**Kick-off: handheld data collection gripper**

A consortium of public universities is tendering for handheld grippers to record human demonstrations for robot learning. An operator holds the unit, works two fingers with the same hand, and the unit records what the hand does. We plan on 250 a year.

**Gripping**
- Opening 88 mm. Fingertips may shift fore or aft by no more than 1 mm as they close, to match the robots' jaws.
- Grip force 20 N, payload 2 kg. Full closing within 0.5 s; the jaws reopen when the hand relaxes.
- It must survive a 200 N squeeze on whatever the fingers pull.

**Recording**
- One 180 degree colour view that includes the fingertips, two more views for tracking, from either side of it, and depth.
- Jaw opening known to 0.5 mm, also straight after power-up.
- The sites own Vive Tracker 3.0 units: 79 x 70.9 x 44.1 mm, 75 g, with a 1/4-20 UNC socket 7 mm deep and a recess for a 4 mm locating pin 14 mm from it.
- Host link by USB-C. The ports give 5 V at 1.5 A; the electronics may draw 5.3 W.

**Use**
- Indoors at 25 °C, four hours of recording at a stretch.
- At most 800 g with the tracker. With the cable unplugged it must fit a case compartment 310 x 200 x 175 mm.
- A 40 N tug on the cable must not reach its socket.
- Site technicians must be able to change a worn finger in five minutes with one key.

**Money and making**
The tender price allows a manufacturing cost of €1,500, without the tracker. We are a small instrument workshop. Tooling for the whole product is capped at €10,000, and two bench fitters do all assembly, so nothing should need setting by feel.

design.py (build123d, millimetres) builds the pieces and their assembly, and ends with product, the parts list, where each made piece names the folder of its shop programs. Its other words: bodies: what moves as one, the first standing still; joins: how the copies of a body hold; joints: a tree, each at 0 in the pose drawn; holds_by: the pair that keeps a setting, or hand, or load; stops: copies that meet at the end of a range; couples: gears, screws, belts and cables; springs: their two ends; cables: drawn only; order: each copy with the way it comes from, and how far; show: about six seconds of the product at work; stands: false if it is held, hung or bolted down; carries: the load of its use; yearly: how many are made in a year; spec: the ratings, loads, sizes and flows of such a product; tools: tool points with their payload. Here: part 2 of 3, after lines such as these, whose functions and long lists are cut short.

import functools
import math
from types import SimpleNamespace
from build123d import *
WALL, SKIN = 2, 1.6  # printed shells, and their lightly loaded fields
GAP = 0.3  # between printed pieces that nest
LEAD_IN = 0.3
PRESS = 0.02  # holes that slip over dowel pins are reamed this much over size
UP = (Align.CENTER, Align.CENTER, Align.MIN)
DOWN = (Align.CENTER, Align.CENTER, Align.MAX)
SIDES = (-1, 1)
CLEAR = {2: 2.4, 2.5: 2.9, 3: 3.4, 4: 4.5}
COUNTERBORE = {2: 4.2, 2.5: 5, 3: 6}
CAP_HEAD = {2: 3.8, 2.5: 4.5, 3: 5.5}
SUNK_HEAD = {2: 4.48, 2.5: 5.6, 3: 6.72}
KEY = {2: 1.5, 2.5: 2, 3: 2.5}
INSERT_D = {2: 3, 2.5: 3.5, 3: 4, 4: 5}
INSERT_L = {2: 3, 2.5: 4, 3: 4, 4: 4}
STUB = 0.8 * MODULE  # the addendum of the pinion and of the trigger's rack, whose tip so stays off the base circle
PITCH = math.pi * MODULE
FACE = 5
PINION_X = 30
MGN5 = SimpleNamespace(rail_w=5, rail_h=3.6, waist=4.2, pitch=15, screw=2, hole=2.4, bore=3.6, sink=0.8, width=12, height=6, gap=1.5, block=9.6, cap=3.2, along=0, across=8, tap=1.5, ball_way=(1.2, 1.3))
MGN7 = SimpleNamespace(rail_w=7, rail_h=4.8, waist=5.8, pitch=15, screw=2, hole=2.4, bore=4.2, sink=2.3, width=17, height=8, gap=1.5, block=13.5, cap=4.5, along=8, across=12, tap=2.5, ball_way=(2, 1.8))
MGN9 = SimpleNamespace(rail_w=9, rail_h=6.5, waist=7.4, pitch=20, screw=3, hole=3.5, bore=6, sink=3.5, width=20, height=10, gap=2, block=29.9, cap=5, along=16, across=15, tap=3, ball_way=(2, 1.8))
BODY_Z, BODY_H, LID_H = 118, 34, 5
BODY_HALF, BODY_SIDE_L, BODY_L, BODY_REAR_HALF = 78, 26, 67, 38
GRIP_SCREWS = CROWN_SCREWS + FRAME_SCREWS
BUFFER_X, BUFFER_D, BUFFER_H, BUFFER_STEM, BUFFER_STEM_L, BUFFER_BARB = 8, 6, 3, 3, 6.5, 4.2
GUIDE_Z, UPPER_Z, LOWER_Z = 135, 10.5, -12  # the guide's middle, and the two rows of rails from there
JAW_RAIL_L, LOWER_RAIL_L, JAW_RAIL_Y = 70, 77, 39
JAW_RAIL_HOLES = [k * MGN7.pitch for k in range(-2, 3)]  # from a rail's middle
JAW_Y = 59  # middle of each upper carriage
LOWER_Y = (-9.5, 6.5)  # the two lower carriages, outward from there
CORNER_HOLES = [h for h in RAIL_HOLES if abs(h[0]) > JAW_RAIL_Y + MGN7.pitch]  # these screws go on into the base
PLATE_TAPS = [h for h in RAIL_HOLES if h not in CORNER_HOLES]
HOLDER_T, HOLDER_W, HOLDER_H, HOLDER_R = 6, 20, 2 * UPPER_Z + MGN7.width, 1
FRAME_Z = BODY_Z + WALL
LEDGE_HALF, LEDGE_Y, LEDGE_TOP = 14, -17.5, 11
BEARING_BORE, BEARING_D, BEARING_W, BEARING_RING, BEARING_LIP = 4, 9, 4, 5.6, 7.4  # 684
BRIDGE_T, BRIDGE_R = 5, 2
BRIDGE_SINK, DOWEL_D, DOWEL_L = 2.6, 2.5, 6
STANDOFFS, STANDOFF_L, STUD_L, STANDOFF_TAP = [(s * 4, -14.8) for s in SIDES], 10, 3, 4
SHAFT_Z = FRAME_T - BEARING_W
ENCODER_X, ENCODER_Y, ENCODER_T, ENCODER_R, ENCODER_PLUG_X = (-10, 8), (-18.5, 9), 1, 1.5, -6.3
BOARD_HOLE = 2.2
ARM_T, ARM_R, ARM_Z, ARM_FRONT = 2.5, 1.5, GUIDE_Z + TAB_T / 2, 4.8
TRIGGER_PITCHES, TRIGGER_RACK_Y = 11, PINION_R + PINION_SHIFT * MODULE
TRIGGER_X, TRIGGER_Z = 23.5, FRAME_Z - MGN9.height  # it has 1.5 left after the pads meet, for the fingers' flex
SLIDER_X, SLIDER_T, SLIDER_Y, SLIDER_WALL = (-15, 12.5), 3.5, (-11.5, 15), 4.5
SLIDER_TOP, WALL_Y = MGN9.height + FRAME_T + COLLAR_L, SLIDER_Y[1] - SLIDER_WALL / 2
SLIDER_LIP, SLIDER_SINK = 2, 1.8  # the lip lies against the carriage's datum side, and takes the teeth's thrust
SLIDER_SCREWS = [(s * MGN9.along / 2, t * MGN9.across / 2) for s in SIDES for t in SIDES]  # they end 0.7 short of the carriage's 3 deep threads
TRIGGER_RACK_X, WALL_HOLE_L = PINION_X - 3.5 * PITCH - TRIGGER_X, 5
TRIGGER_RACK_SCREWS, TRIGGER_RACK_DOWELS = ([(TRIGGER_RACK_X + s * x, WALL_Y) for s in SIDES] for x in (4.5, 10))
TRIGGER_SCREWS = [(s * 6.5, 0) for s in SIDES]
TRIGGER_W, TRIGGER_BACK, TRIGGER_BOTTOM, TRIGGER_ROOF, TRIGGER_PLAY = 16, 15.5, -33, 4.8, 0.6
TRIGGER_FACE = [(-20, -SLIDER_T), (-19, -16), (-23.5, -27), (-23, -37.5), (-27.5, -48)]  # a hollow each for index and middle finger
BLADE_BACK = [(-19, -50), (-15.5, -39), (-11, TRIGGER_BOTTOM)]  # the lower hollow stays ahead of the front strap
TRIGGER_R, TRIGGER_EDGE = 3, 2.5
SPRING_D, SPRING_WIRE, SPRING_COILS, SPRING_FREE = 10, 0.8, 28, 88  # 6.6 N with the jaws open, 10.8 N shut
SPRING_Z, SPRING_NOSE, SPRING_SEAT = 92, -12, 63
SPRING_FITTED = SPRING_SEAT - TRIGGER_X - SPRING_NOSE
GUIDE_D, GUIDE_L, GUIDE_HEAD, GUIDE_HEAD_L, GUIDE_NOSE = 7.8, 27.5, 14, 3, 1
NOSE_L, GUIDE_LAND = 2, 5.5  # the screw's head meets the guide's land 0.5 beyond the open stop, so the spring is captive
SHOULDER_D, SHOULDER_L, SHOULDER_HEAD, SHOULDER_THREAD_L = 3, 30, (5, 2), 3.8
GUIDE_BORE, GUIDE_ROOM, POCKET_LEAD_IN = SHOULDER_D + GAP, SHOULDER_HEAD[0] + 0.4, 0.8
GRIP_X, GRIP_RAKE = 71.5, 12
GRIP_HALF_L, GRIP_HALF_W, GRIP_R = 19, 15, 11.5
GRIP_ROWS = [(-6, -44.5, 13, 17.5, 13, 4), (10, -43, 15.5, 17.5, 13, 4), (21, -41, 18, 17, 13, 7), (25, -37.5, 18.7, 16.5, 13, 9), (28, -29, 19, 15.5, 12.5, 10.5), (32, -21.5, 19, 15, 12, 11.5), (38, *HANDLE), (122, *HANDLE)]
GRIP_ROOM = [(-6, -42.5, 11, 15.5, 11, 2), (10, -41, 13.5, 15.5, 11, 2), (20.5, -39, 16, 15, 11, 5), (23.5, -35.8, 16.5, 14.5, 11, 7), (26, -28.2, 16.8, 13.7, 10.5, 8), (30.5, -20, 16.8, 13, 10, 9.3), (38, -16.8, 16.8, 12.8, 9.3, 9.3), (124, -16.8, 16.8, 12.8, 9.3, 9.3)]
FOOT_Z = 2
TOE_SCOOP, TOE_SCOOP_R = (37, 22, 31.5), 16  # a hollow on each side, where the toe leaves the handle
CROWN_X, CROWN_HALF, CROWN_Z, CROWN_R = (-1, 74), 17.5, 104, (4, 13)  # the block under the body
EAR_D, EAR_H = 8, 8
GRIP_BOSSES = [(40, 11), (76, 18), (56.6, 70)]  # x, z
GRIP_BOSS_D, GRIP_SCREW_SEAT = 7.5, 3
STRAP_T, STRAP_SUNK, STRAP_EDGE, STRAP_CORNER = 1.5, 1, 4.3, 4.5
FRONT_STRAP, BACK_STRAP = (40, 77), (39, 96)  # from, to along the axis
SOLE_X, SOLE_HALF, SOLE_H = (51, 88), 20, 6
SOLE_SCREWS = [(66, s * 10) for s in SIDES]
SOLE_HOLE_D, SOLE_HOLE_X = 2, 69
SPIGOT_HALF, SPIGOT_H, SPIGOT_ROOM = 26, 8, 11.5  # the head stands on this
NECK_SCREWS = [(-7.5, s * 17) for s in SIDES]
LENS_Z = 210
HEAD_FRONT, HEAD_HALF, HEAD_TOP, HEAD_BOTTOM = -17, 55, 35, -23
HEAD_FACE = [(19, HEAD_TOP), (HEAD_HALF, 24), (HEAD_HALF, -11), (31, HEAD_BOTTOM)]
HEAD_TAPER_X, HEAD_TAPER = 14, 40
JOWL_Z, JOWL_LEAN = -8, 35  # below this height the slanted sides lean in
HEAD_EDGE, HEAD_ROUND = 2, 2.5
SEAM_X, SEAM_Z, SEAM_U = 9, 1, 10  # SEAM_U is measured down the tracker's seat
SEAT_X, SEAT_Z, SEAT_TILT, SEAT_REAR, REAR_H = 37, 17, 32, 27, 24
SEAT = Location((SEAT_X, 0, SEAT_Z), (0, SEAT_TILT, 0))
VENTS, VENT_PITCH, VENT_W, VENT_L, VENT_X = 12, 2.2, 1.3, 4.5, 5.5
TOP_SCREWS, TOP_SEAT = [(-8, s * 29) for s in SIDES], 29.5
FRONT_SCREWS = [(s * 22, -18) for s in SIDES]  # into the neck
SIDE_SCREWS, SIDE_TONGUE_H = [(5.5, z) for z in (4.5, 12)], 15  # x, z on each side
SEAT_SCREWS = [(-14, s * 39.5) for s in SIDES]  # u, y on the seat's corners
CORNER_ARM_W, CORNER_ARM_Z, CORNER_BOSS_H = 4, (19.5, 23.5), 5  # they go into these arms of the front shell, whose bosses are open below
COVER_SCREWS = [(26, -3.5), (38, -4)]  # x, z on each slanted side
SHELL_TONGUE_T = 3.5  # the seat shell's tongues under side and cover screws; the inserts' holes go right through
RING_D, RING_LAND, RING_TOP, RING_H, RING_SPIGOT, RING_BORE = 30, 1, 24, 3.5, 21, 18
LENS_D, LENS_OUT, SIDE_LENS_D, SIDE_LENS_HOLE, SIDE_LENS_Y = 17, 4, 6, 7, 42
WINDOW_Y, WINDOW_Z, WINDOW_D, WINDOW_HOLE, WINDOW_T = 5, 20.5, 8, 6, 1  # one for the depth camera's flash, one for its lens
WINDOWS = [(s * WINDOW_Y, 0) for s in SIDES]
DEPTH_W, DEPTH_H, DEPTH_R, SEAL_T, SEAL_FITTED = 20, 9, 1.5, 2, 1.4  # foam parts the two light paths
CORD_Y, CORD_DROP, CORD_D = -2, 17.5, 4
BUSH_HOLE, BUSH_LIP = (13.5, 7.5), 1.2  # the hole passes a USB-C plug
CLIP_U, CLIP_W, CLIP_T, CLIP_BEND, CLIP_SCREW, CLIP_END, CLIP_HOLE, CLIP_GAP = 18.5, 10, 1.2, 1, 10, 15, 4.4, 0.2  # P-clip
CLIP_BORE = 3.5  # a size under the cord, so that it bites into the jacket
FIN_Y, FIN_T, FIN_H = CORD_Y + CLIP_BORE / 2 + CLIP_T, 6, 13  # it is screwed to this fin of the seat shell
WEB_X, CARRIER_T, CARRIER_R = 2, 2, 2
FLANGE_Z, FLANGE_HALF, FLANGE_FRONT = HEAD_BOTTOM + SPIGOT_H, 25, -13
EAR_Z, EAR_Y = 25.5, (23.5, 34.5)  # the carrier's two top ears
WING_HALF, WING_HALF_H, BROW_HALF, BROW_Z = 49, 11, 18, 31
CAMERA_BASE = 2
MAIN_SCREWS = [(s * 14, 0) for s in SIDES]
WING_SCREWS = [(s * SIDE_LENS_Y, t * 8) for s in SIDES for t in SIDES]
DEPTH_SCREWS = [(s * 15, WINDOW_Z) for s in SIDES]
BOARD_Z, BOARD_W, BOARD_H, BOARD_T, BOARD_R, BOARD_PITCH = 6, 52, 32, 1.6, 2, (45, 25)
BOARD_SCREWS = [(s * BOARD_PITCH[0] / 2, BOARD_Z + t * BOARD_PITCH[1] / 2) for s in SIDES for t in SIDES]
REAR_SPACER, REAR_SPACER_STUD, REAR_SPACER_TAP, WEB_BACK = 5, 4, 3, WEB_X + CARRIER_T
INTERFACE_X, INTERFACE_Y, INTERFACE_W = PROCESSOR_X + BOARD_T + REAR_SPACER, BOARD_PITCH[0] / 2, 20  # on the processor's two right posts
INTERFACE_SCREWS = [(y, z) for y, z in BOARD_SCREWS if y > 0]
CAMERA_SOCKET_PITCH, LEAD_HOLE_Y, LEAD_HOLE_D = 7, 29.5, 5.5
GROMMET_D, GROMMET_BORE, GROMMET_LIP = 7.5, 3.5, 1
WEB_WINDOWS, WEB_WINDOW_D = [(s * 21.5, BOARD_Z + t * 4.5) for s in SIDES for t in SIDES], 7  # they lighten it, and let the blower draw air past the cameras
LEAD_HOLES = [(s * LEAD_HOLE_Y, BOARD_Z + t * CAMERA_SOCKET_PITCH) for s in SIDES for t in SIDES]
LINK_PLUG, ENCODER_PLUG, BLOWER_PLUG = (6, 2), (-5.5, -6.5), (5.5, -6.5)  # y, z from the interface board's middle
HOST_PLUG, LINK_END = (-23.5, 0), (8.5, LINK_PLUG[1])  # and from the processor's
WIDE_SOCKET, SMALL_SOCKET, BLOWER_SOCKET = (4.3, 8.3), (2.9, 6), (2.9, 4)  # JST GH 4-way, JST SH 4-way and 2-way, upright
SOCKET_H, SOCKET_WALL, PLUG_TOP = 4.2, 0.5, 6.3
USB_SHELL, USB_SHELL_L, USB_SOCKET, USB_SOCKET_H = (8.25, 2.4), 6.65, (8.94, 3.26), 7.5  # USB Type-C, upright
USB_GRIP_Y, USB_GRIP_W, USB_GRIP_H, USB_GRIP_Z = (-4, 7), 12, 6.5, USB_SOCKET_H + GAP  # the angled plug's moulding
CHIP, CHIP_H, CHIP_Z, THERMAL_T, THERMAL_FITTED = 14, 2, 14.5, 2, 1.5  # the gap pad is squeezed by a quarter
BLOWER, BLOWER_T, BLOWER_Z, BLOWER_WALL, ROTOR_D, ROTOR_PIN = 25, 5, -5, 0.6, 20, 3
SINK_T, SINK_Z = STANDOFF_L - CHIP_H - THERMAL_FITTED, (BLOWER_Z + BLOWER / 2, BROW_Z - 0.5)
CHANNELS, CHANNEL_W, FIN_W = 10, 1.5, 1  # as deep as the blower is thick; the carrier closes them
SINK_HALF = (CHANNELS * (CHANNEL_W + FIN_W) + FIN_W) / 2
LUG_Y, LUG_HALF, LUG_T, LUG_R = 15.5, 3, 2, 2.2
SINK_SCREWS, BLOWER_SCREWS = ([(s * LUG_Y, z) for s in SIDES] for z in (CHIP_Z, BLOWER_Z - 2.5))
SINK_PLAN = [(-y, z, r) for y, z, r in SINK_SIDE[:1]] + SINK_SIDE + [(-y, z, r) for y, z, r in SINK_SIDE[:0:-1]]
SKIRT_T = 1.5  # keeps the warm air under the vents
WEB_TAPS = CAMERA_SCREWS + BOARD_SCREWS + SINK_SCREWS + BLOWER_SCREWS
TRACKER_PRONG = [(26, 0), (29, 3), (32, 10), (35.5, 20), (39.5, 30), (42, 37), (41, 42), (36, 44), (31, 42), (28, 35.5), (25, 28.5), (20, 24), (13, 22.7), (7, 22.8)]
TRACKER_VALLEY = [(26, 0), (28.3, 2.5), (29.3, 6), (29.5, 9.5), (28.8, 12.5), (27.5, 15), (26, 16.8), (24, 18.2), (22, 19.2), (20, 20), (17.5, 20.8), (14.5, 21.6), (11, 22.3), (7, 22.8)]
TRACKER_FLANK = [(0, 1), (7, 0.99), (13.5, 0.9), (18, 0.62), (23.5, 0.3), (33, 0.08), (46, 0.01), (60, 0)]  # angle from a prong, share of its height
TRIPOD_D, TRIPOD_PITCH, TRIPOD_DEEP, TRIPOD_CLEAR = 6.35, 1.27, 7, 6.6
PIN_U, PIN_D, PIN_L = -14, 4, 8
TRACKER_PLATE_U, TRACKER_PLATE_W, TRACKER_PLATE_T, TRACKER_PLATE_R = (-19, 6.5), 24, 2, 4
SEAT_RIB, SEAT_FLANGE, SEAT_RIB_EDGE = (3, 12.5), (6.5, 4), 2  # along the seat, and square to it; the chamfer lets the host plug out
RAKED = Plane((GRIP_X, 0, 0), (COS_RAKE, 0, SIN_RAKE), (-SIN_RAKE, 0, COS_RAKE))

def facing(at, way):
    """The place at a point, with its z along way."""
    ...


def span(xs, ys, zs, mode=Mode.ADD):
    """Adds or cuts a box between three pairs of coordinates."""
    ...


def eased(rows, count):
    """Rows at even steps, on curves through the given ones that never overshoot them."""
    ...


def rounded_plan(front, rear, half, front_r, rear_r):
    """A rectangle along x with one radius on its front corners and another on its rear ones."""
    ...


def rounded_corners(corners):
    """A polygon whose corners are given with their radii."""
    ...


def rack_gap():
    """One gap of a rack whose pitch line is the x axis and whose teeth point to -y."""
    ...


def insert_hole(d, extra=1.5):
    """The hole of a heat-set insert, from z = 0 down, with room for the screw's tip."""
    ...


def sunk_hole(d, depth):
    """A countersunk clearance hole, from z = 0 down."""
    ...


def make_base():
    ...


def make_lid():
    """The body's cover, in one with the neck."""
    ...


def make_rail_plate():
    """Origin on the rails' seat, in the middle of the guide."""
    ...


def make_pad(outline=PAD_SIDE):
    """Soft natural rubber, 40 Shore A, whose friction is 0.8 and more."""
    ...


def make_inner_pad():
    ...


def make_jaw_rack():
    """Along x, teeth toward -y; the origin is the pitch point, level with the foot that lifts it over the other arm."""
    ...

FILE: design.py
# ---- trigger

def make_slider():
    with BuildPart() as slider:
        span(SLIDER_X, SLIDER_Y, (-SLIDER_T, 0))
        span(SLIDER_X, (SLIDER_Y[1] - SLIDER_WALL, SLIDER_Y[1]), (0, SLIDER_TOP))
        span(SLIDER_X, (SLIDER_Y[0], -MGN9.width / 2), (0, SLIDER_LIP))
        with Locations(*[facing((x, y, -SLIDER_T), (0, 0, -1)) for x, y in SLIDER_SCREWS]):
            CounterBoreHole(CLEAR[3] / 2, COUNTERBORE[3] / 2, SLIDER_SINK)
        with Locations(*TRIGGER_SCREWS):
            Hole(1.5)
        with Locations(*[(x, y, SLIDER_TOP) for x, y in TRIGGER_RACK_SCREWS]):
            Hole(1, WALL_HOLE_L)
        with Locations(*[(x, y, SLIDER_TOP) for x, y in TRIGGER_RACK_DOWELS]):
            Hole((DOWEL_D - PRESS) / 2, WALL_HOLE_L)
    return slider.part


def make_trigger_rack():
    """Of quenched and tempered bar. Along x, teeth toward -y; the origin is the middle of the pitch line."""
    half = TRIGGER_PITCHES * PITCH / 2
    with BuildPart() as rack:
        span((-half, half), (-STUB, SLIDER_Y[1] - TRIGGER_RACK_Y), (0, FACE))
        with BuildSketch():
            with GridLocations(PITCH, 1, TRIGGER_PITCHES + 1, 1):
                add(rack_gap())
            with Locations((-TRIGGER_RACK_X, -TRIGGER_RACK_Y)):
                with Locations(*TRIGGER_RACK_SCREWS):
                    Circle(CLEAR[2] / 2)
                with Locations(*TRIGGER_RACK_DOWELS):
                    Circle((DOWEL_D + PRESS) / 2)
        extrude(amount=FACE, mode=Mode.SUBTRACT)
    return rack.part


def make_trigger():
    roof, spring = -SLIDER_T - TRIGGER_ROOF, SPRING_Z - TRIGGER_Z
    with BuildPart() as trigger:
        with BuildSketch(Plane.XZ):
            with BuildLine():
                ThreePointArc(*TRIGGER_FACE[:3])
                ThreePointArc(*TRIGGER_FACE[2:])
                Polyline(TRIGGER_FACE[-1], *BLADE_BACK, (TRIGGER_BACK, TRIGGER_BOTTOM), (TRIGGER_BACK, -SLIDER_T), TRIGGER_FACE[0])
            make_face()
            for corner in (TRIGGER_FACE[2], TRIGGER_FACE[-1], *BLADE_BACK):
                fillet(vertices().sort_by_distance((*corner, 0))[0], TRIGGER_R)
        extrude(amount=TRIGGER_W / 2, both=True)
        fillet([e for e in trigger.edges() if abs(abs(e.center().Y) - TRIGGER_W / 2) < 0.01 and e.center().Z < -SLIDER_T - 1 and e.center().X < TRIGGER_BACK - 1], TRIGGER_EDGE)
        span((SPRING_NOSE, TRIGGER_BACK), (WALL - TRIGGER_W / 2, TRIGGER_W / 2 - WALL), (TRIGGER_BOTTOM + WALL + 1, roof), Mode.SUBTRACT)
        with Locations(facing((SPRING_NOSE + NOSE_L, 0, spring), (1, 0, 0))):
            Cone(GUIDE_D / 2, GUIDE_D / 2 - 0.5, NOSE_L, align=DOWN)
            add(insert_hole(2), mode=Mode.SUBTRACT)
        with Locations(*[facing((x, y, TRIGGER_BOTTOM), (0, 0, -1)) for x, y in TRIGGER_SCREWS]):
            CounterBoreHole(CLEAR[3] / 2, COUNTERBORE[3] / 2, WALL + 1)
    return trigger.part


def make_spring():
    with BuildPart() as spring:
        Cylinder(SPRING_D / 2, SPRING_FITTED, align=UP)
        Hole(SPRING_D / 2 - SPRING_WIRE)
    return spring.part


def make_spring_guide():
    """Its head lies in a pocket of the grip's halves; origin on the spring's seat."""
    with BuildPart() as guide:
        Cylinder(GUIDE_HEAD / 2, GUIDE_HEAD_L, align=DOWN)
        Cylinder(GUIDE_D / 2, GUIDE_L, align=UP)
        chamfer(guide.edges().sort_by(Axis.Z)[-1], GUIDE_NOSE)
        chamfer(guide.edges().sort_by(Axis.Z)[0], LEAD_IN)
        with Locations(facing((0, 0, -GUIDE_HEAD_L), (0, 0, -1))):
            CounterBoreHole(GUIDE_BORE / 2, GUIDE_ROOM / 2, GUIDE_HEAD_L + GUIDE_L - GUIDE_LAND)
    return guide.part


# ---- grip

@functools.cache
def grip_form(hollow=False):
    with BuildPart() as form:
        loft([RAKED.offset(w) * rounded_plan(*row) for w, *row in eased(GRIP_ROOM if hollow else GRIP_ROWS, 44)])
        span((0, 100), (-30, 30), (FOOT_Z + WALL * hollow, CROWN_Z + 1 + WALL * hollow), Mode.INTERSECT)
        with Locations(*[(TOE_SCOOP[0], s * TOE_SCOOP[1], TOE_SCOOP[2]) for s in SIDES]):
            Sphere(TOE_SCOOP_R + WALL * hollow, mode=Mode.SUBTRACT)
    return form.part


def strap_form(s, ends, thickness, grow=0):
    """A band round the front (s = -1) or the back of the handle, about the handle's axis."""
    inner = (GRIP_HALF_L - STRAP_SUNK, GRIP_HALF_W - STRAP_SUNK, GRIP_R - STRAP_SUNK)
    with BuildPart() as strap:
        with BuildSketch():
            RectangleRounded(2 * (inner[0] + thickness), 2 * (inner[1] + thickness), inner[2] + thickness)
            RectangleRounded(2 * inner[0], 2 * inner[1], inner[2], mode=Mode.SUBTRACT)
        extrude(amount=BODY_Z)
        with BuildSketch(Plane.XZ):
            with Locations((s * (STRAP_EDGE + GRIP_HALF_L), sum(ends) / 2)):
                RectangleRounded(2 * (GRIP_HALF_L + grow), ends[1] - ends[0] + 2 * grow, STRAP_CORNER + grow)
        extrude(amount=2 * GRIP_HALF_W, both=True, mode=Mode.INTERSECT)
    return strap.part


def make_front_strap():
    return strap_form(-1, FRONT_STRAP, STRAP_T)


def make_back_strap():
    return strap_form(1, BACK_STRAP, STRAP_T)


@functools.cache
def grip_shell():
    """Both halves in one. The origin is on the floor, under the rails' seat."""
    slot = TRIGGER_W / 2 + TRIGGER_PLAY
    with BuildPart() as crown:
        extrude(Pos(0, 0, CROWN_Z) * rounded_plan(*CROWN_X, CROWN_HALF, *CROWN_R), BODY_Z - CROWN_Z)
        fillet(crown.edges().group_by(Axis.Z)[0], 2.3)
        with BuildSketch(Plane.XY.offset(BODY_Z)):
            with Locations(*[(x, y - math.copysign(2, y)) for x, y in GRIP_SCREWS]):
                SlotCenterToCenter(4, EAR_D, rotation=90)
        extrude(amount=-EAR_H)
    with BuildPart() as room:
        add(grip_form(True))
        extrude(Pos(0, 0, CROWN_Z + WALL) * rounded_plan(CROWN_X[0] + WALL, CROWN_X[1] - WALL, CROWN_HALF - WALL, CROWN_R[0] - WALL, CROWN_R[1] - WALL), BODY_Z)
        with Locations(*[facing((x, 0, z), (0, 1, 0)) for x, z in GRIP_BOSSES]):
            Cylinder(GRIP_BOSS_D / 2, 2 * SOLE_HALF, mode=Mode.SUBTRACT)
        with Locations(*[(x, y, 0) for x, y in SOLE_SCREWS]):
            Cylinder(3.5, FOOT_Z + 7.5, align=UP, mode=Mode.SUBTRACT)
        span((SPRING_SEAT - WALL, GRIP_X + 5), (-9, 9), (SPRING_Z - 9, SPRING_Z + 9), Mode.SUBTRACT)
        span((BODY_L - WALL, CROWN_X[1]), (-CROWN_HALF, CROWN_HALF), (BODY_Z - WALL, 2 * BODY_Z), Mode.SUBTRACT)  # a roof where it stands out behind the body
    with BuildPart() as grip:
        add(grip_form())
        add(crown.part)
        add(room.part, mode=Mode.SUBTRACT)
        span((CROWN_X[0], CROWN_X[0] + WALL), (CROWN_R[0] - CROWN_HALF, CROWN_HALF - CROWN_R[0]), (BODY_Z, FRAME_Z))  # a lip ahead of the floor's window
        span((CROWN_X[0], 45), (-slot, slot), (TRIGGER_Z + TRIGGER_BOTTOM - TRIGGER_PLAY, TRIGGER_Z - SLIDER_T + TRIGGER_PLAY), Mode.SUBTRACT)
        for s, ends in ((-1, FRONT_STRAP), (1, BACK_STRAP)):
            add(RAKED * strap_form(s, ends, 2 * STRAP_T, GAP), mode=Mode.SUBTRACT)
        with Locations(facing((SPRING_SEAT + GUIDE_HEAD_L, 0, SPRING_Z), (-1, 0, 0))):
            Cylinder(GUIDE_HEAD / 2 + GAP / 2, GUIDE_HEAD_L + GAP, align=UP, mode=Mode.SUBTRACT)
            Cylinder(SPRING_D / 2 + 0.6, GUIDE_HEAD_L + WALL, align=UP, mode=Mode.SUBTRACT)
            Cylinder(GUIDE_ROOM / 2 + GAP, SHOULDER_HEAD[1], align=DOWN, mode=Mode.SUBTRACT)  # for the screw's head at the end of the stroke
        with BuildSketch(Plane.XY.offset(SPRING_Z)):  # the pocket's lead-in, at the seam
            with Locations((SPRING_SEAT + (GUIDE_HEAD_L - GAP) / 2, 0)):
                Rectangle(GUIDE_HEAD_L + GAP + 2 * POCKET_LEAD_IN, 3 * POCKET_LEAD_IN)
            chamfer(vertices(), 1.4 * POCKET_LEAD_IN)
        extrude(amount=GUIDE_HEAD / 2 + POCKET_LEAD_IN, both=True, mode=Mode.SUBTRACT)
        with Locations(*[(x, y, BODY_Z) for x, y in GRIP_SCREWS]):
            add(insert_hole(3), mode=Mode.SUBTRACT)
        with Locations(*[facing((x, y, FOOT_Z), (0, 0, -1)) for x, y in SOLE_SCREWS]):
            add(insert_hole(2.5), mode=Mode.SUBTRACT)
    return grip.part


def make_left_grip():
    with BuildPart() as half:
        add(grip_shell())
        split(bisect_by=Plane.XZ, keep=Keep.TOP)
        with Locations(*[facing((x, 0, z), (0, 1, 0)) for x, z in GRIP_BOSSES]):
            CounterBoreHole(1.15, 2.5 + GAP, 1 + GAP, 11)  # the other half's spigot centres here
    return half.part


def make_right_grip():
    with BuildPart() as half:
        add(grip_shell())
        split(bisect_by=Plane.XZ, keep=Keep.BOTTOM)
        with Locations(*[facing((x, 0, z), (0, 1, 0)) for x, z in GRIP_BOSSES]):
            Cone(2.2, 2.5, 1, align=DOWN)
            Cylinder(1.55, 2 * SOLE_HALF, mode=Mode.SUBTRACT)
        with Locations(*[facing((x, GRIP_SCREW_SEAT, z), (0, 1, 0)) for x, z in GRIP_BOSSES]):
            Cylinder(2.85, SOLE_HALF, align=UP, mode=Mode.SUBTRACT)
    return half.part


def make_sole():
    with BuildPart() as sole:
        extrude(rounded_plan(*SOLE_X, SOLE_HALF, 1, 3), SOLE_H)
        chamfer(sole.edges().group_by(Axis.Z)[0], 0.6)
        extrude(Pos(0, 0, FOOT_Z) * rounded_plan(0, SOLE_X[1] - WALL, GRIP_ROWS[0][3] + GAP, 1, 3), SOLE_H, mode=Mode.SUBTRACT)
        with Locations(*[facing((x, y, 0), (0, 0, -1)) for x, y in SOLE_SCREWS]):
            add(sunk_hole(2.5, FOOT_Z), mode=Mode.SUBTRACT)
        with Locations(facing((SOLE_HOLE_X, 0, (FOOT_Z + SOLE_H) / 2 - GAP), (0, 1, 0))):
            Hole(SOLE_HOLE_D / 2)
    return sole.part


# ---- head

def on_seat(u, y, n):
    """A point u down the tracker's seat and n above it."""
    return (SEAT * Pos(u, y, n)).position


def cheek(x, z, s, depth=0):
    """The place on the head's slanted side s, or depth under it, looking out."""
    slant = math.radians(HEAD_TAPER)
    return facing((x, s * (HEAD_HALF - (x - HEAD_TAPER_X) * math.tan(slant)), z), (math.sin(slant), s * math.cos(slant), 0)) * Pos(0, 0, -depth)


def head_face(inset):
    with BuildSketch(Plane.YZ) as face:
        Polygon(*HEAD_FACE[::-1], *[(-y, z) for y, z in HEAD_FACE], align=None)
        if inset:
            offset(amount=-inset, kind=Kind.INTERSECTION)
    return face.sketch


@functools.cache
def head_form(inset=0):
    """An eight-sided front that tapers to the rear, under the slope of the tracker's seat."""
    rear_top, rear_bottom = on_seat(SEAT_REAR, 0, 0), on_seat(SEAT_REAR, 0, -REAR_H)
    far = on_seat(-3.5 * SEAT_REAR, 0, 0)
    with BuildPart() as head:
        extrude(Pos(HEAD_FRONT + inset, 0, 0) * head_face(inset), 100, dir=(1, 0, 0))
        with BuildSketch(Plane.XZ):
            Polygon((far.X, 2 * HEAD_BOTTOM - rear_bottom.Z), (2 * SEAM_X - rear_bottom.X + 2, 2 * HEAD_BOTTOM - rear_bottom.Z), (rear_bottom.X, rear_bottom.Z), (rear_top.X, rear_top.Z), (far.X, far.Z), align=None)
            if inset:
                offset(amount=-inset, kind=Kind.INTERSECTION)
        extrude(amount=2 * HEAD_HALF, both=True, mode=Mode.INTERSECT)
        for s in SIDES:
            split(bisect_by=Plane(cheek(HEAD_TAPER_X, 0, s, inset)), keep=Keep.BOTTOM)
            side = cheek(HEAD_TAPER_X, JOWL_Z, s).z_axis
            lean = side.direction - Vector(0, 0, math.tan(math.radians(JOWL_LEAN)))
            split(bisect_by=Plane(side.position, z_dir=lean).offset(-inset), keep=Keep.BOTTOM)
        if not inset:
            front = head.faces().sort_by(Axis.X)[0].edges()
            fillet([e for e in head.edges() if e not in front], HEAD_ROUND)
        chamfer(head.faces().sort_by(Axis.X)[0].edges(), HEAD_EDGE - 0.6 * inset)
    return head.part


@functools.cache
def head_shell():
    with BuildPart() as shell:
        add(head_form())
        add(head_form(WALL), mode=Mode.SUBTRACT)
    return shell.part


def cover_side():
    """All that lies on the rear cover's side of the seam."""
    top = on_seat(SEAM_U, 0, 5)
    knee = top.X - (top.Z - SEAM_Z) * math.tan(math.radians(SEAT_TILT))
    with BuildPart() as side:
        with BuildSketch(Plane.XZ):
            Polygon((SEAM_X, 2 * HEAD_BOTTOM), (90, 2 * HEAD_BOTTOM), (90, top.Z), (top.X, top.Z), (knee, SEAM_Z), (SEAM_X, SEAM_Z), align=None)
        extrude(amount=2 * HEAD_HALF, both=True)
    return side.part

def make_front_shell():
    with BuildPart() as arms:  # they reach under the seat's corners
        for u, y in SEAT_SCREWS:
            sides = (y - CORNER_ARM_W / 2, y + CORNER_ARM_W / 2)
            span((0, on_seat(u, y, -WALL).X), sides, CORNER_ARM_Z)
        add(head_form(WALL + GAP), mode=Mode.INTERSECT)
        for u, y in SEAT_SCREWS:
            span((0, SEAM_X), (y - CORNER_ARM_W / 2, y + CORNER_ARM_W / 2), (CORNER_ARM_Z[0], HEAD_TOP))
            with Locations(SEAT * Pos(u, y, -WALL)):
                Cylinder(3, CORNER_BOSS_H, align=DOWN)
                add(insert_hole(2, CORNER_BOSS_H - INSERT_L[2]), mode=Mode.SUBTRACT)
        add(head_form(WALL / 2), mode=Mode.INTERSECT)
    vent_front = VENT_X - VENT_L / 2
    with BuildPart() as skirt:
        span((vent_front - SKIRT_T, SEAM_X), (-SINK_HALF - SKIRT_T, SINK_HALF + SKIRT_T), (BROW_Z + GAP, HEAD_TOP - SKIN))
        span((vent_front, SEAM_X), (-SINK_HALF, SINK_HALF), (BROW_Z, HEAD_TOP), Mode.SUBTRACT)
    with BuildPart() as shell:
        add(head_shell())
        split(bisect_by=Plane.YZ.offset(SEAM_X), keep=Keep.BOTTOM)
        add(arms.part)
        add(skirt.part)
        with Locations(*[(x, y, EAR_Z + WALL) for x, y in TOP_SCREWS]):
            Cylinder(3.6, 3, align=UP)
        span((HEAD_FRONT + WALL, SEAM_X), (-SPIGOT_HALF - GAP, SPIGOT_HALF + GAP), (HEAD_BOTTOM, HEAD_BOTTOM + 2 * WALL), Mode.SUBTRACT)
        with BuildSketch(Plane.YZ.offset(HEAD_FRONT)):
            Circle(RING_SPIGOT / 2 + GAP / 2)
            with GridLocations(2 * SIDE_LENS_Y, 1, 2, 1):
                Circle(SIDE_LENS_HOLE / 2)
        extrude(amount=WALL, mode=Mode.SUBTRACT)
        with Locations(*[facing((HEAD_FRONT, y, WINDOW_Z), (-1, 0, 0)) for y, _ in WINDOWS]):
            CounterBoreHole(WINDOW_HOLE / 2, (WINDOW_D + GAP) / 2, WINDOW_T, WALL)
        with BuildSketch(Plane.XY.offset(HEAD_TOP)):
            with Locations((VENT_X, 0)), GridLocations(1, VENT_PITCH, 1, VENTS):
                Rectangle(VENT_L, VENT_W)
        extrude(amount=-WALL - 1, mode=Mode.SUBTRACT)
        with Locations(*[(x, y, HEAD_TOP) for x, y in TOP_SCREWS]):
            CounterBoreHole(CLEAR[2] / 2, COUNTERBORE[2] / 2 + GAP, HEAD_TOP - TOP_SEAT, HEAD_TOP - EAR_Z)
        with Locations(*[facing((HEAD_FRONT, y, z), (-1, 0, 0)) for y, z in FRONT_SCREWS], *[facing((x, s * HEAD_HALF, z), (0, s, 0)) for s in SIDES for x, z in SIDE_SCREWS]):
            add(sunk_hole(2, WALL), mode=Mode.SUBTRACT)
    return shell.part


CORD_HOLE = SEAT * Location((SEAT_REAR, CORD_Y, -CORD_DROP), (0, 90, 0)) * Rot(0, 0, 90)
CORD_CLIP = SEAT * Plane((CLIP_U, FIN_Y, -CORD_DROP), (0, 0, 1), (0, -1, 0)).location


def make_seat_shell():
    """Bears the tracker and anchors the host cable. Its tongues reach under the front shell's screws and into the rear cover."""
    inner, rib_front = HEAD_HALF - WALL, SEAM_U - SEAT_RIB[0] - GAP
    with BuildPart() as roots:
        for s in SIDES:
            span((SEAM_X, SEAM_X + 5), (s * EAR_Y[0], s * EAR_Y[1]), (EAR_Z, HEAD_TOP))
            span((SEAM_X, SEAM_X + 5), (s * (inner - SHELL_TONGUE_T), s * HEAD_HALF), (SEAM_Z, SEAM_Z + SIDE_TONGUE_H))
        with Locations(SEAT * Pos(SEAM_U - SEAT_RIB[0] / 2 - GAP, 0, 0)):  # a rib under the seat's free edge
            Box(SEAT_RIB[0], 2 * HEAD_HALF, SEAT_RIB[1], align=DOWN)
        add(head_form(WALL / 2), mode=Mode.INTERSECT)
    with BuildPart() as gussets:
        for s in SIDES:
            span((TOP_SCREWS[0][0] + 4, SEAM_X), (s * EAR_Y[0], s * EAR_Y[1]), (EAR_Z, HEAD_TOP))
        with Locations(SEAT * Pos(rib_front, 0, -SEAT_RIB[1])):  # the rib's flange
            Box(SEAT_FLANGE[0], 2 * HEAD_HALF, SEAT_FLANGE[1], align=(Align.MIN, Align.CENTER, Align.MIN))
        with Locations(SEAT * Pos(rib_front, FIN_Y, -FIN_H)):  # the fin for the cord's clip
            Box(CLIP_U + CLIP_W / 2 - rib_front, FIN_T, FIN_H, align=Align.MIN)
        add(head_form(WALL + GAP), mode=Mode.INTERSECT)
    with BuildPart() as shell:
        add(head_shell())
        split(bisect_by=Plane.YZ.offset(SEAM_X), keep=Keep.TOP)
        add(cover_side(), mode=Mode.SUBTRACT)
        add(roots.part)
        add(gussets.part)
        with Locations(SEAT * Pos(rib_front, 0, -SEAT_RIB[1]) * Rot(0, 45, 0)):
            Box(math.sqrt(2) * SEAT_RIB_EDGE, 2 * (BOARD_W / 2 + WALL + GAP), math.sqrt(2) * SEAT_RIB_EDGE, mode=Mode.SUBTRACT)
        for s in SIDES:
            span((FLANGE_FRONT + 1, SEAM_X), (s * EAR_Y[0], s * EAR_Y[1]), (EAR_Z, EAR_Z + WALL))
            span((WEB_X, SEAM_X), (s * (inner - SHELL_TONGUE_T), s * inner), (SEAM_Z, SEAM_Z + SIDE_TONGUE_H))
            for x, z in COVER_SCREWS:
                with BuildSketch(Plane(cheek(x, z, s, WALL).position, (0, 0, 1), cheek(x, z, s).z_axis.direction)):
                    Circle(3)
                    Rectangle(SEAM_Z + 9 - z, 6, align=(Align.MIN, Align.CENTER))
                extrude(amount=-SHELL_TONGUE_T)
        with Locations(*[facing((x, s * inner, z), (0, s, 0)) for s in SIDES for x, z in SIDE_SCREWS], *[cheek(x, z, s, WALL) for s in SIDES for x, z in COVER_SCREWS]):
            Cylinder(INSERT_D[2] / 2, SHELL_TONGUE_T, align=DOWN, mode=Mode.SUBTRACT)
        with Locations(*[(x, y, EAR_Z) for x, y in TOP_SCREWS]):
            Cylinder(CLEAR[2] / 2 + GAP, WALL, align=UP, mode=Mode.SUBTRACT)
        with Locations(CORD_CLIP * Pos(CLIP_SCREW, 0, 0)):
            add(insert_hole(4, FIN_T - INSERT_L[4]), mode=Mode.SUBTRACT)
        with Locations(*[SEAT * Pos(u, y, 0) for u, y in SEAT_SCREWS]):
            add(sunk_hole(2, WALL), mode=Mode.SUBTRACT)
        with Locations(SEAT):
            Hole(TRIPOD_CLEAR / 2, WALL + 1)
        with Locations(SEAT * Pos(PIN_U, 0, 0)):
            Hole(PIN_D / 2 + GAP / 2, WALL + 1)
    return shell.part


def make_rear_cover():
    with BuildPart() as cover:
        add(head_shell())
        add(cover_side(), mode=Mode.INTERSECT)
        with Locations(*[cheek(x, z, s) for s in SIDES for x, z in COVER_SCREWS]):
            add(sunk_hole(2, WALL), mode=Mode.SUBTRACT)
        with BuildSketch(Plane(CORD_HOLE)):
            SlotOverall(*BUSH_HOLE)
        extrude(amount=-WALL, mode=Mode.SUBTRACT)
        with BuildSketch(Plane.XY.offset(HEAD_BOTTOM)):  # air comes in here
            with Locations((24, 0)), GridLocations(1, 2 * VENT_PITCH, 1, VENTS - 3):
                Rectangle(2 * VENT_L, 1.6)
        extrude(amount=8, mode=Mode.SUBTRACT)
    return cover.part


def make_lens_ring():
    with BuildPart() as ring:
        with BuildSketch(Plane.XZ):
            Polygon((RING_BORE / 2, -WALL), (RING_SPIGOT / 2, -WALL), (RING_SPIGOT / 2, 0), (RING_D / 2, 0), (RING_D / 2, RING_LAND), (RING_TOP / 2, RING_H), (RING_BORE / 2, RING_H), align=None)
        revolve()
        chamfer(ring.edges().group_by(Axis.Z)[0], LEAD_IN)
    return ring.part


def make_window():
    with BuildPart() as window:
        Cylinder(WINDOW_D / 2, WINDOW_T, align=UP)
    return window.part


def make_light_seal():
    """Black closed-cell foam, drawn as thick as it is cut."""
    with BuildPart() as seal:
        with BuildSketch():
            RectangleRounded(DEPTH_W, DEPTH_H, DEPTH_R)
            with Locations(*WINDOWS):
                Circle(WINDOW_HOLE / 2, mode=Mode.SUBTRACT)
        extrude(amount=SEAL_T)
    return seal.part


def make_carrier():
    """One bent plate for all cameras and boards: a web, a foot on the neck, and two ears under the roof."""
    back, outer = WEB_BACK, CARRIER_R + CARRIER_T
    with BuildPart() as carrier:
        with BuildSketch(Plane.XZ):
            Polygon((FLANGE_FRONT, FLANGE_Z), (back, FLANGE_Z), (back, EAR_Z), (FLANGE_FRONT, EAR_Z), align=None)
            fillet(vertices().group_by(Axis.X)[-1], outer)
            with Locations((WEB_X - 20, (FLANGE_Z + EAR_Z) / 2)):
                RectangleRounded(40, EAR_Z - FLANGE_Z - 2 * CARRIER_T, CARRIER_R, mode=Mode.SUBTRACT)
        extrude(amount=EAR_Y[1], both=True)
        for s in SIDES:
            span((WEB_X, back), (s * FLANGE_HALF, s * WING_HALF), (-WING_HALF_H, WING_HALF_H))
            span((FLANGE_FRONT, back), (s * FLANGE_HALF, s * WING_HALF), (FLANGE_Z, -WING_HALF_H), Mode.SUBTRACT)
        span((FLANGE_FRONT, back), (-EAR_Y[0], EAR_Y[0]), (EAR_Z - outer, EAR_Z), Mode.SUBTRACT)
        span((WEB_X, back), (-BROW_HALF, BROW_HALF), (EAR_Z - outer, BROW_Z))
        with BuildSketch(Plane.YZ.offset(WEB_X)):
            with Locations(*WEB_TAPS):
                Circle(1)
            with Locations(*LEAD_HOLES):
                Circle(LEAD_HOLE_D / 2)
            with Locations(*WEB_WINDOWS):
                Circle(WEB_WINDOW_D / 2)
        extrude(amount=CARRIER_T, mode=Mode.SUBTRACT)
        with Locations(*[(x, y, FLANGE_Z) for x, y in NECK_SCREWS]):
            Cylinder(CLEAR[3] / 2, CARRIER_T, align=UP, mode=Mode.SUBTRACT)
        with Locations(*[(x, y, EAR_Z) for x, y in TOP_SCREWS]):
            Cylinder(1, CARRIER_T, align=DOWN, mode=Mode.SUBTRACT)
    return carrier.part


def make_tracker_plate():
    with BuildPart() as plate:
        with BuildSketch():
            add(rounded_plan(*TRACKER_PLATE_U, TRACKER_PLATE_W / 2, TRACKER_PLATE_R, TRACKER_PLATE_R))
            Circle(TRIPOD_CLEAR / 2, mode=Mode.SUBTRACT)
            with Locations((PIN_U, 0)):
                Circle((PIN_D - PRESS) / 2, mode=Mode.SUBTRACT)
        extrude(amount=TRACKER_PLATE_T)
    return plate.part


def board_blank(width, holes):
    with BuildPart() as board:
        with BuildSketch():
            RectangleRounded(width, BOARD_H, BOARD_R)
            with Locations(*holes):
                Circle(BOARD_HOLE / 2, mode=Mode.SUBTRACT)
        extrude(amount=BOARD_T)
    return board.part


def make_interface_board():
    return board_blank(INTERFACE_W, [(0, z - BOARD_Z) for _, z in INTERFACE_SCREWS])


def make_heat_sink():
    """Stands on its fins' tips at z = 0; x and y are the head's y and z."""
    with BuildPart() as sink:
        extrude(rounded_corners(SINK_PLAN), LUG_T)
        span((-SINK_HALF, SINK_HALF), SINK_Z, (0, SINK_T))
        with Locations((0, sum(SINK_Z) / 2)), GridLocations(CHANNEL_W + FIN_W, 1, CHANNELS, 1):
            Box(CHANNEL_W, SINK_Z[1] - SINK_Z[0], BLOWER_T, align=UP, mode=Mode.SUBTRACT)
        with Locations(*SINK_SCREWS):
            Hole(CLEAR[2] / 2)
    return sink.part


def make_thermal_pad():
    """Drawn as thick as it is bought."""
    with BuildPart() as pad:
        with BuildSketch():
            RectangleRounded(CHIP, CHIP, 1)
        extrude(amount=THERMAL_T)
    return pad.part


# ---- bought units

def make_tracker():
    flank = [(-a, share) for a, share in TRACKER_FLANK[-2:0:-1]] + TRACKER_FLANK
    rings = []
    for (r1, z1), (r0, z0) in zip(TRACKER_PRONG, TRACKER_VALLEY):
        points = [Vector(r0 + (r1 - r0) * share, 0, z0 + (z1 - z0) * share).rotate(Axis.Z, 120 * k + a) for k in range(3) for a, share in flank]
        rings.append(Wire([Edge.make_spline(points, periodic=True, parameters=list(range(len(points) + 1)))]))
    top = TRACKER_PRONG[-1][1]
    dimples = [(0, (40.6, 33), 100, 4.6), (0, (35.5, 44), 0, 3.2), (0, (31.7, 9.5), 108, 4.2), (60, (29.4, 9.5), 90, 4), (0, (18.5, 23.4), -20, 2.5)]  # turn, radius and height, lean, size
    with BuildPart() as tracker:
        add(Solid.make_loft(rings))
        with Locations(*[Rot(0, 0, 120 * k) for k in range(3)]):
            for turn, (r, z), lean, size in dimples:
                with Locations(Rot(0, 0, turn) * Location((r, 0, z), (0, lean, 0)) * Pos(0, 0, -1.3)):
                    Cone(size - 1.8, size + 2, 3.2, align=UP, mode=Mode.SUBTRACT)
        with BuildSketch(Plane.XY.offset(top)):  # the button
            RegularPolygon(7.5, 3)
            fillet(vertices(), 1.5)
            RegularPolygon(4.8, 3, mode=Mode.SUBTRACT)
        extrude(amount=-0.6, mode=Mode.SUBTRACT)
        with Locations((-11, 0, top)):  # the status light
            Hole(0.9, 1.2)
        with BuildSketch(Plane.YZ.offset(25)):  # USB-C
            with Locations((0, 4.5)):
                SlotOverall(9, 3.3)
        extrude(amount=8, mode=Mode.SUBTRACT)
        Cylinder(TRIPOD_D / 2, TRIPOD_DEEP, align=UP, mode=Mode.SUBTRACT)
        with Locations((PIN_U, 0)):
            Cylinder(PIN_D / 2 + 0.1, 5, align=UP, mode=Mode.SUBTRACT)
    return tracker.part


def camera_base(width, height, holes):
    """Cameras stand on z = 0 and look along z."""
    with BuildPart() as base:
        with BuildSketch():
            RectangleRounded(width, height, 1.5)
            with Locations(*holes):
                Circle(BOARD_HOLE / 2, mode=Mode.SUBTRACT)
        extrude(amount=CAMERA_BASE)
    return base.part


def make_main_camera():
    length = WEB_X - HEAD_FRONT + LENS_OUT
    with BuildPart() as camera:
        with BuildSketch(Plane.XZ):  # M12 x 0.5 lens in its holder
            with BuildLine():
                Polyline((6.5, length - 0.5), (7.3, length - 0.5), (7.3, length), (LENS_D / 2, length), (LENS_D / 2, length - 7), (7, length - 7), (7, 0), (0, 0), (0, length + 1.8))
                RadiusArc((0, length + 1.8), (6.5, length - 0.5), 10.5)
            make_face()
        revolve()
        add(camera_base(33, 8, MAIN_SCREWS))
        Box(16, 16, 7, align=UP)
    return camera.part


def make_side_camera():
    length = WEB_X - HEAD_FRONT
    with BuildPart() as camera:
        with BuildSketch(Plane.XZ):
            with BuildLine():
                Polyline((2.4, length), (SIDE_LENS_D / 2, length), (SIDE_LENS_D / 2, length - 4), (4.5, length - 4), (4.5, 0), (0, 0), (0, length + 0.7))
                RadiusArc((0, length + 0.7), (2.4, length), 4.6)
            make_face()
        revolve()
        add(camera_base(12, 21, [(0, z) for y, z in WING_SCREWS[:2]]))
        Box(10, 10, 8, align=UP)
    return camera.part


def make_depth_camera():
    length = WEB_X - HEAD_FRONT - WALL - SEAL_FITTED
    with BuildPart() as camera:
        add(camera_base(35, DEPTH_H, [(y, z - WINDOW_Z) for y, z in DEPTH_SCREWS]))
        Box(DEPTH_W, DEPTH_H, length, align=UP)
        with Locations(*[(y, z, length) for y, z in WINDOWS]):
            Hole(2.6, 0.5)
    return camera.part


def make_processor():
    with BuildPart() as module:
        add(board_blank(BOARD_W, [(y, z - BOARD_Z) for y, z in BOARD_SCREWS]))
        with Locations((0, CHIP_Z - BOARD_Z)):
            Box(CHIP, CHIP, CHIP_H, align=DOWN)
        with Locations((0, 0, BOARD_T)):
            with GridLocations(BOARD_W - 4, 2 * CAMERA_SOCKET_PITCH, 2, 2):  # sockets for the cameras
                Box(4, 4.5, 3, align=UP)
            with Locations(LINK_END):
                Box(4, WIDE_SOCKET[1], 3, align=UP)
            with Locations((-13, 0), (0, 0)):  # memory and inertial sensor
                Box(10, 9, 1, align=UP)
        with BuildSketch(Plane.XY.offset(BOARD_T)), Locations(HOST_PLUG):
            SlotOverall(*USB_SOCKET, rotation=90)
        extrude(amount=USB_SOCKET_H)
        with BuildSketch(Plane.XY.offset(BOARD_T + USB_GRIP_Z)), Locations(HOST_PLUG):  # its springs grip the plug's shell
            SlotOverall(*[size - PRESS for size in USB_SHELL], rotation=90)
        extrude(amount=-USB_SHELL_L, mode=Mode.SUBTRACT)
    return module.part


def make_host_plug():
    """Origin at the foot of its socket; the cord leaves along x."""
    with BuildPart() as plug:
        span(USB_GRIP_Y, (-USB_GRIP_W / 2, USB_GRIP_W / 2), (USB_GRIP_Z, USB_GRIP_Z + USB_GRIP_H))
        fillet(plug.edges().filter_by(Axis.Z), 2)
        with BuildSketch(Plane.XY.offset(USB_GRIP_Z)):
            SlotOverall(*USB_SHELL, rotation=90)
        extrude(amount=-USB_SHELL_L)
        chamfer(plug.edges().group_by(Axis.Z)[0], LEAD_IN)
    return plug.part


def make_blower_case():
    """It draws through its top and blows along y."""
    inside = BLOWER_T - 2 * BLOWER_WALL
    with BuildPart() as case:
        Box(BLOWER, BLOWER, BLOWER_T, align=UP)
        with BuildSketch(), Locations((0, BLOWER_SCREWS[0][1] - BLOWER_Z)):
            SlotCenterToCenter(2 * LUG_Y, 5)
            with GridLocations(2 * LUG_Y, 1, 2, 1):
                Circle(BOARD_HOLE / 2, mode=Mode.SUBTRACT)
        extrude(amount=LUG_T)
        with BuildSketch(Plane.XY.offset(BLOWER_WALL)):  # the scroll
            with Locations((0.6, 0)):
                Circle(ROTOR_D / 2 + 1)
            with Locations((1.6, BLOWER / 4)):
                Rectangle(ROTOR_D, BLOWER / 2)
        extrude(amount=inside, mode=Mode.SUBTRACT)
        with Locations((0, 0, BLOWER_T)):
            Hole(0.4 * ROTOR_D, BLOWER_WALL)
        Cylinder(ROTOR_PIN / 2, inside, align=UP)
    return case.part


def make_blower_rotor():
    with BuildPart() as rotor:
        with BuildSketch(Plane.XY.offset(BLOWER_WALL + 0.2)):
            Circle(ROTOR_D / 4)
            with PolarLocations(0.35 * ROTOR_D, 15):
                Rectangle(0.3 * ROTOR_D, 0.5)
            Circle(ROTOR_PIN / 2 + 0.03, mode=Mode.SUBTRACT)
        extrude(amount=BLOWER_T - 2 * BLOWER_WALL - 0.4)
    return rotor.part


def make_socket(width, length):
    with BuildPart() as socket:
        Box(width, length, SOCKET_H, align=UP)
        with Locations((0, 0, 1)):
            Box(width - 2 * SOCKET_WALL, length - 2 * SOCKET_WALL, SOCKET_H, align=UP, mode=Mode.SUBTRACT)
        span((0, width), (-1, 1), (1, SOCKET_H), Mode.SUBTRACT)  # keyway
    return socket.part


def make_plug(width, length):
    with BuildPart() as plug:
        with Locations((0, 0, 1)):
            Box(width - 2 * SOCKET_WALL + PRESS, length - 2 * SOCKET_WALL + PRESS, PLUG_TOP - 1, align=UP)
        chamfer(plug.edges().group_by(Axis.Z)[0], LEAD_IN)
        span((0, width / 2), (-0.9, 0.9), (2, PLUG_TOP))  # key
    return plug.part


def rail_bar(size, length, play=0):
    w, n, h = size.rail_w / 2 + play, size.waist / 2 + play, size.rail_h
    with BuildPart() as bar:
        with BuildSketch(Plane.YZ):
            Polygon((0, -play), (w, -play), (w, h * 0.45), (n, h * 0.58), (n, h * 0.68), (w, h * 0.8), (w, h * 0.95 + play), (w - h * 0.05, h + play), (0, h + play), align=None)
            mirror(about=Plane.YZ)
        extrude(amount=length / 2, both=True)
    return bar.part


def make_rail(size, length, holes):
    with BuildPart() as rail:
        add(rail_bar(size, length))
        with Locations(*[(x, 0, size.rail_h) for x in holes]):
            CounterBoreHole(size.hole / 2, size.bore / 2, size.sink)
    return rail.part


def carriage_holes(size):
    return sorted({(s * size.along / 2, t * size.across / 2) for s in SIDES for t in SIDES})


def make_carriage(size):
    with BuildPart() as carriage:
        with Locations((0, 0, size.gap)):
            Box(size.block, size.width, size.height - size.gap, align=UP)
        add(rail_bar(size, size.block, 0.05), mode=Mode.SUBTRACT)
        with Locations(*[(x, y, size.height) for x, y in carriage_holes(size)]):
            Hole(size.screw / 2, size.tap)
        with Locations(*[facing((0, s * size.across / 2, size.gap + size.ball_way[1]), (1, 0, 0)) for s in SIDES]):
            Hole(size.ball_way[0] / 2)
    return carriage.part


def make_end_cap(size):
    """Turns a carriage's balls round, and bears its wiper."""
    with BuildPart() as cap:
        with Locations((size.cap / 2, 0, size.gap)):
            Box(size.cap, size.width - 0.5, size.height - size.gap - 0.3, align=UP)
        add(rail_bar(size, 2 * size.cap, 0.05), mode=Mode.SUBTRACT)
        with Locations(*[facing((0, s * size.across / 2, size.gap + size.ball_way[1]), (1, 0, 0)) for s in SIDES]):
            Cylinder(size.ball_way[0] / 2, 2, align=DOWN)
    return cap.part


def make_bush():
    """A slit oval grommet with a bend guard. The cord slides in it, so that the cover comes off along the cord."""
    wide = [size + 2 * BUSH_LIP for size in BUSH_HOLE]
    with BuildPart() as bush:
        with BuildSketch(Plane.XY.offset(-WALL - BUSH_LIP), Plane.XY):
            SlotOverall(*wide)
        extrude(amount=BUSH_LIP)
        with BuildSketch(Plane.XY.offset(-WALL)):
            SlotOverall(*BUSH_HOLE)
        extrude(amount=WALL)
        Cone(BUSH_HOLE[1] / 2, CORD_D / 2 + 0.8, 8, align=UP)
        Hole(CORD_D / 2 + 0.1)
    return bush.part


def make_cord_clip():
    """The lower leg lies on z = 0, the cord runs along y, and the screw stands at +x."""
    loop, bend = (CLIP_BORE + CLIP_T) / 2, CLIP_BEND + CLIP_T / 2
    centre, upper = loop + CLIP_T / 2, 1.5 * CLIP_T + CLIP_GAP
    fall = math.degrees(math.asin((centre - upper - bend) / (loop + bend)))
    knee = (loop + bend) * math.cos(math.radians(fall))
    with BuildPart() as clip:
        with BuildLine(Plane.XZ) as path:
            Line((CLIP_END, CLIP_T / 2), (0, CLIP_T / 2))
            CenterArc((0, centre), loop, -90, -270 - fall)
            CenterArc((knee, upper + bend), bend, 180 - fall, 90 + fall)
            Line((knee, upper), (CLIP_END, upper))
        with BuildSketch(Plane((CLIP_END, 0, CLIP_T / 2), (0, 1, 0), (-1, 0, 0))):
            Rectangle(CLIP_W, CLIP_T)
        sweep(path=path.line)
        with Locations((CLIP_SCREW, 0)):
            Hole(CLIP_HOLE / 2)
        fillet(clip.edges().filter_by(Axis.Z).group_by(Axis.X)[-1], 0.4 * CLIP_W)
    return clip.part


def make_grommet():
    """Its groove lies between z = 0 and the carrier's thickness."""
    with BuildPart() as grommet:
        with Locations((0, 0, -GROMMET_LIP), (0, 0, CARRIER_T)):
            Cylinder(GROMMET_D / 2, GROMMET_LIP, align=UP)
        Cylinder(LEAD_HOLE_D / 2, CARRIER_T, align=UP)
        fillet(grommet.edges().group_by(Axis.Z)[0] + grommet.edges().group_by(Axis.Z)[-1], 0.6)
        Hole(GROMMET_BORE / 2)
    return grommet.part


def make_buffer():
    with BuildPart() as buffer:
        Cylinder(BUFFER_D / 2, BUFFER_H, align=UP)
        fillet(buffer.edges().sort_by(Axis.Z)[-1], 1)
        Cylinder(BUFFER_STEM / 2, BUFFER_STEM_L, align=DOWN)
        with Locations((0, 0, -BUFFER_STEM_L)):
            Cone(1, BUFFER_BARB / 2, 2.5, align=DOWN)
    return buffer.part


def make_tube(bore, outside, length):
    with BuildPart() as tube:
        Cylinder(outside / 2, length, align=UP)
        Hole(bore / 2)
    return tube.part


def make_pin(d, length):
    with BuildPart() as pin:
        Cylinder(d / 2, length, align=UP)
        chamfer(pin.edges().filter_by(GeomType.CIRCLE), min(d / 10, 0.4))
    return pin.part


def make_insert(d):
    with BuildPart() as insert:
        Cylinder(INSERT_D[d] / 2, INSERT_L[d], align=DOWN)
        Hole(d / 2)
    return insert.part


def make_standoff(length=STANDOFF_L, stud=STUD_L, tap=STANDOFF_TAP):
    with BuildPart() as standoff:
        with BuildSketch():
            RegularPolygon(2, 6, major_radius=False)
        extrude(amount=length)
        Cylinder(1, stud, align=DOWN)
        with Locations((0, 0, length)):
            Hole(1, tap)
    return standoff.part


def make_low_screw(length):
    """M2, with the cross-recessed head of 3 x 0.6 that size 5 rails take."""
    with BuildPart() as screw:
        Cylinder(1, length, align=DOWN)
        chamfer(screw.edges().sort_by(Axis.Z)[0], 0.2)
        Cylinder(1.5, 0.6, align=UP)
        with Locations((0, 0, 0.6)), PolarLocations(0, 2, angular_range=180):
            Box(1.6, 0.4, 0.7, align=DOWN, mode=Mode.SUBTRACT)
    return screw.part


def make_shoulder_screw():
    """Origin where the shoulder bears."""
    with BuildPart() as screw:
        with Locations((0, 0, SHOULDER_L)):
            add(make_screw(SHOULDER_D, SHOULDER_L, SHOULDER_HEAD))
        Cylinder(1, SHOULDER_THREAD_L, align=DOWN)
    return screw.part


def make_screw(d, length, head="cap"):
    """cap: ISO 4762; sunk: ISO 10642; set: ISO 4026; pan and button: width and height as given."""
    with BuildPart() as screw:
        Cylinder(d / 2, length, align=DOWN)
        chamfer(screw.edges().sort_by(Axis.Z)[0], d / 9)
        top, key = 0, KEY.get(d, 0.62 * d)
        if head == "cap":
            top = d
            Cylinder(CAP_HEAD[d] / 2, top, align=UP)
            chamfer(screw.edges().sort_by(Axis.Z)[-1], d / 10)
        elif head == "sunk":
            Cone(d / 2, SUNK_HEAD[d] / 2, (SUNK_HEAD[d] - d) / 2, align=DOWN)
        elif head != "set":
            top = head[1]
            Cylinder(head[0] / 2, top, align=UP)
            fillet(screw.edges().sort_by(Axis.Z)[-1], top / 2)
        with BuildSketch(Plane.XY.offset(top)):
            RegularPolygon({"set": 0.6, "sunk": 0.85}.get(head, 1) * key / 2, 6, major_radius=False)
        extrude(amount=-0.5 * d, mode=Mode.SUBTRACT)
    return screw.part


# ---- where the pieces stand

BODY, HEAD = Pos(0, 0, BODY_Z), Pos(0, 0, LENS_Z)
FRAME, SLIDER = Pos(PINION_X, 0, FRAME_Z), Pos(TRIGGER_X, 0, TRIGGER_Z)
TRACKER = HEAD * SEAT
FORWARD, BACKWARD, DOWNWARD, UPWARD = (-1, 0, 0), (1, 0, 0), (0, 0, -1), (0, 0, 1)
FLIP, ENDS = Rot(180, 0, 0), (Rot(0, 0, 180), Rot(0, 0, 0))
FINGER_X = -MGN7.height - HOLDER_T
ENCODER_Z = LEDGE_TOP + BRIDGE_T + STANDOFF_L
RACK_Z = ARM_Z + ARM_T


def on_front(y, z, x=0):
    """On the guide, looking forward, with x along the rails."""
    return Plane((x, y, GUIDE_Z + z), (0, 1, 0), FORWARD).location


def on_web(x, y, z, way=FORWARD):
    """In the head, with y upright."""
    return Plane((x, y, LENS_Z + z), (0, way[0], 0), way).location


def on_interface(y, z):
    """On the interface board's back, from its middle."""
    return on_web(INTERFACE_X + BOARD_T, INTERFACE_Y + y, BOARD_Z + z, BACKWARD)


UPPER_PLACES = [on_front(s * JAW_Y, UPPER_Z) for s in SIDES]
LOWER_PLACES = [on_front(s * (JAW_Y + y), LOWER_Z) for s in SIDES for y in LOWER_Y]
BEARING_PLACES = [FRAME * Pos(0, 0, z) for z in (SHAFT_Z, LEDGE_TOP)]
FRONT_PLACES = [HEAD * facing((HEAD_FRONT, y, z), FORWARD) for y, z in FRONT_SCREWS]
SEAT_PLACES = [TRACKER * Pos(u, y, 0) for u, y in SEAT_SCREWS]
SIDE_PLACES = [HEAD * facing((x, s * HEAD_HALF, z), (0, s, 0)) for s in SIDES for x, z in SIDE_SCREWS] + [HEAD * cheek(x, z, s) for s in SIDES for x, z in COVER_SCREWS]
SHELL_PLACES = FRONT_PLACES + SEAT_PLACES + SIDE_PLACES
WIDE_PLACE, BLOWER_PLACE = on_interface(*LINK_PLUG), on_interface(*BLOWER_PLUG) * Rot(0, 0, -90)
SMALL_PLACES = [FRAME * Pos(ENCODER_PLUG_X, 0, ENCODER_Z + ENCODER_T), on_interface(*ENCODER_PLUG) * Rot(0, 0, -90)]
SPRING_PIN = facing((TRIGGER_X + SPRING_NOSE + NOSE_L, 0, SPRING_Z), BACKWARD)

if __name__ == "__main__":
    pad, inner_pad, jaw_rack, side_camera, window, buffer, standoff = make_pad(), make_inner_pad(), make_jaw_rack(), make_side_camera(), make_window(), make_buffer(), make_standoff()
    jaw_rail, jaw_carriage, jaw_cap, trigger_cap = make_rail(MGN7, JAW_RAIL_L, JAW_RAIL_HOLES), make_carriage(MGN7), make_end_cap(MGN7), make_end_cap(MGN9)
    lower_rail, lower_carriage, lower_cap = make_rail(MGN5, LOWER_RAIL_L, JAW_RAIL_HOLES), make_carriage(MGN5), make_end_cap(MGN5)
    inner_ring, outer_ring = make_tube(BEARING_BORE, BEARING_RING, BEARING_W), make_tube(BEARING_RING + 0.1, BEARING_D, BEARING_W)
    rear_spacer, dowel = make_standoff(REAR_SPACER, REAR_SPACER_STUD, REAR_SPACER_TAP), make_pin(DOWEL_D, DOWEL_L)
    small_socket, small_plug = make_socket(*SMALL_SOCKET), make_plug(*SMALL_SOCKET)
    screw, low_screw, insert, grommet = functools.cache(make_screw), functools.cache(make_low_screw), functools.cache(make_insert), make_grommet()
    assembly = Compound(children=[
        BODY * make_base(),  # Base-1
        BODY * make_lid(),  # Lid with neck-1
        Pos(0, 0, GUIDE_Z) * make_rail_plate(),  # Rail plate-1
        *[on_front(s * JAW_RAIL_Y, UPPER_Z) * jaw_rail for s in SIDES],  # Jaw rail
        *[place * jaw_carriage for place in UPPER_PLACES],  # Jaw carriage
        *[place * end * Pos(MGN7.block / 2, 0, 0) * jaw_cap for place in UPPER_PLACES for end in ENDS],  # Jaw carriage cap
        *[on_front(s * JAW_RAIL_Y, LOWER_Z) * lower_rail for s in SIDES],  # Lower rail
        *[place * lower_carriage for place in LOWER_PLACES],  # Lower carriage
        *[place * end * Pos(MGN5.block / 2, 0, 0) * lower_cap for place in LOWER_PLACES for end in ENDS],  # Lower carriage cap
        *[on_front(y, z, MGN7.sink - MGN7.rail_h) * screw(2, 5) for y, z in PLATE_TAPS if z == UPPER_Z],  # Rail screw
        *[on_front(y, z, MGN7.sink - MGN7.rail_h) * screw(2, 10) for y, z in CORNER_HOLES if z == UPPER_Z],  # Corner screw

        *[on_front(y, z, MGN5.sink - MGN5.rail_h) * low_screw(6) for y, z in PLATE_TAPS if z == LOWER_Z],  # Lower rail screw
        *[on_front(y, z, MGN5.sink - MGN5.rail_h) * low_screw(10) for y, z in CORNER_HOLES if z == LOWER_Z],  # Lower corner screw
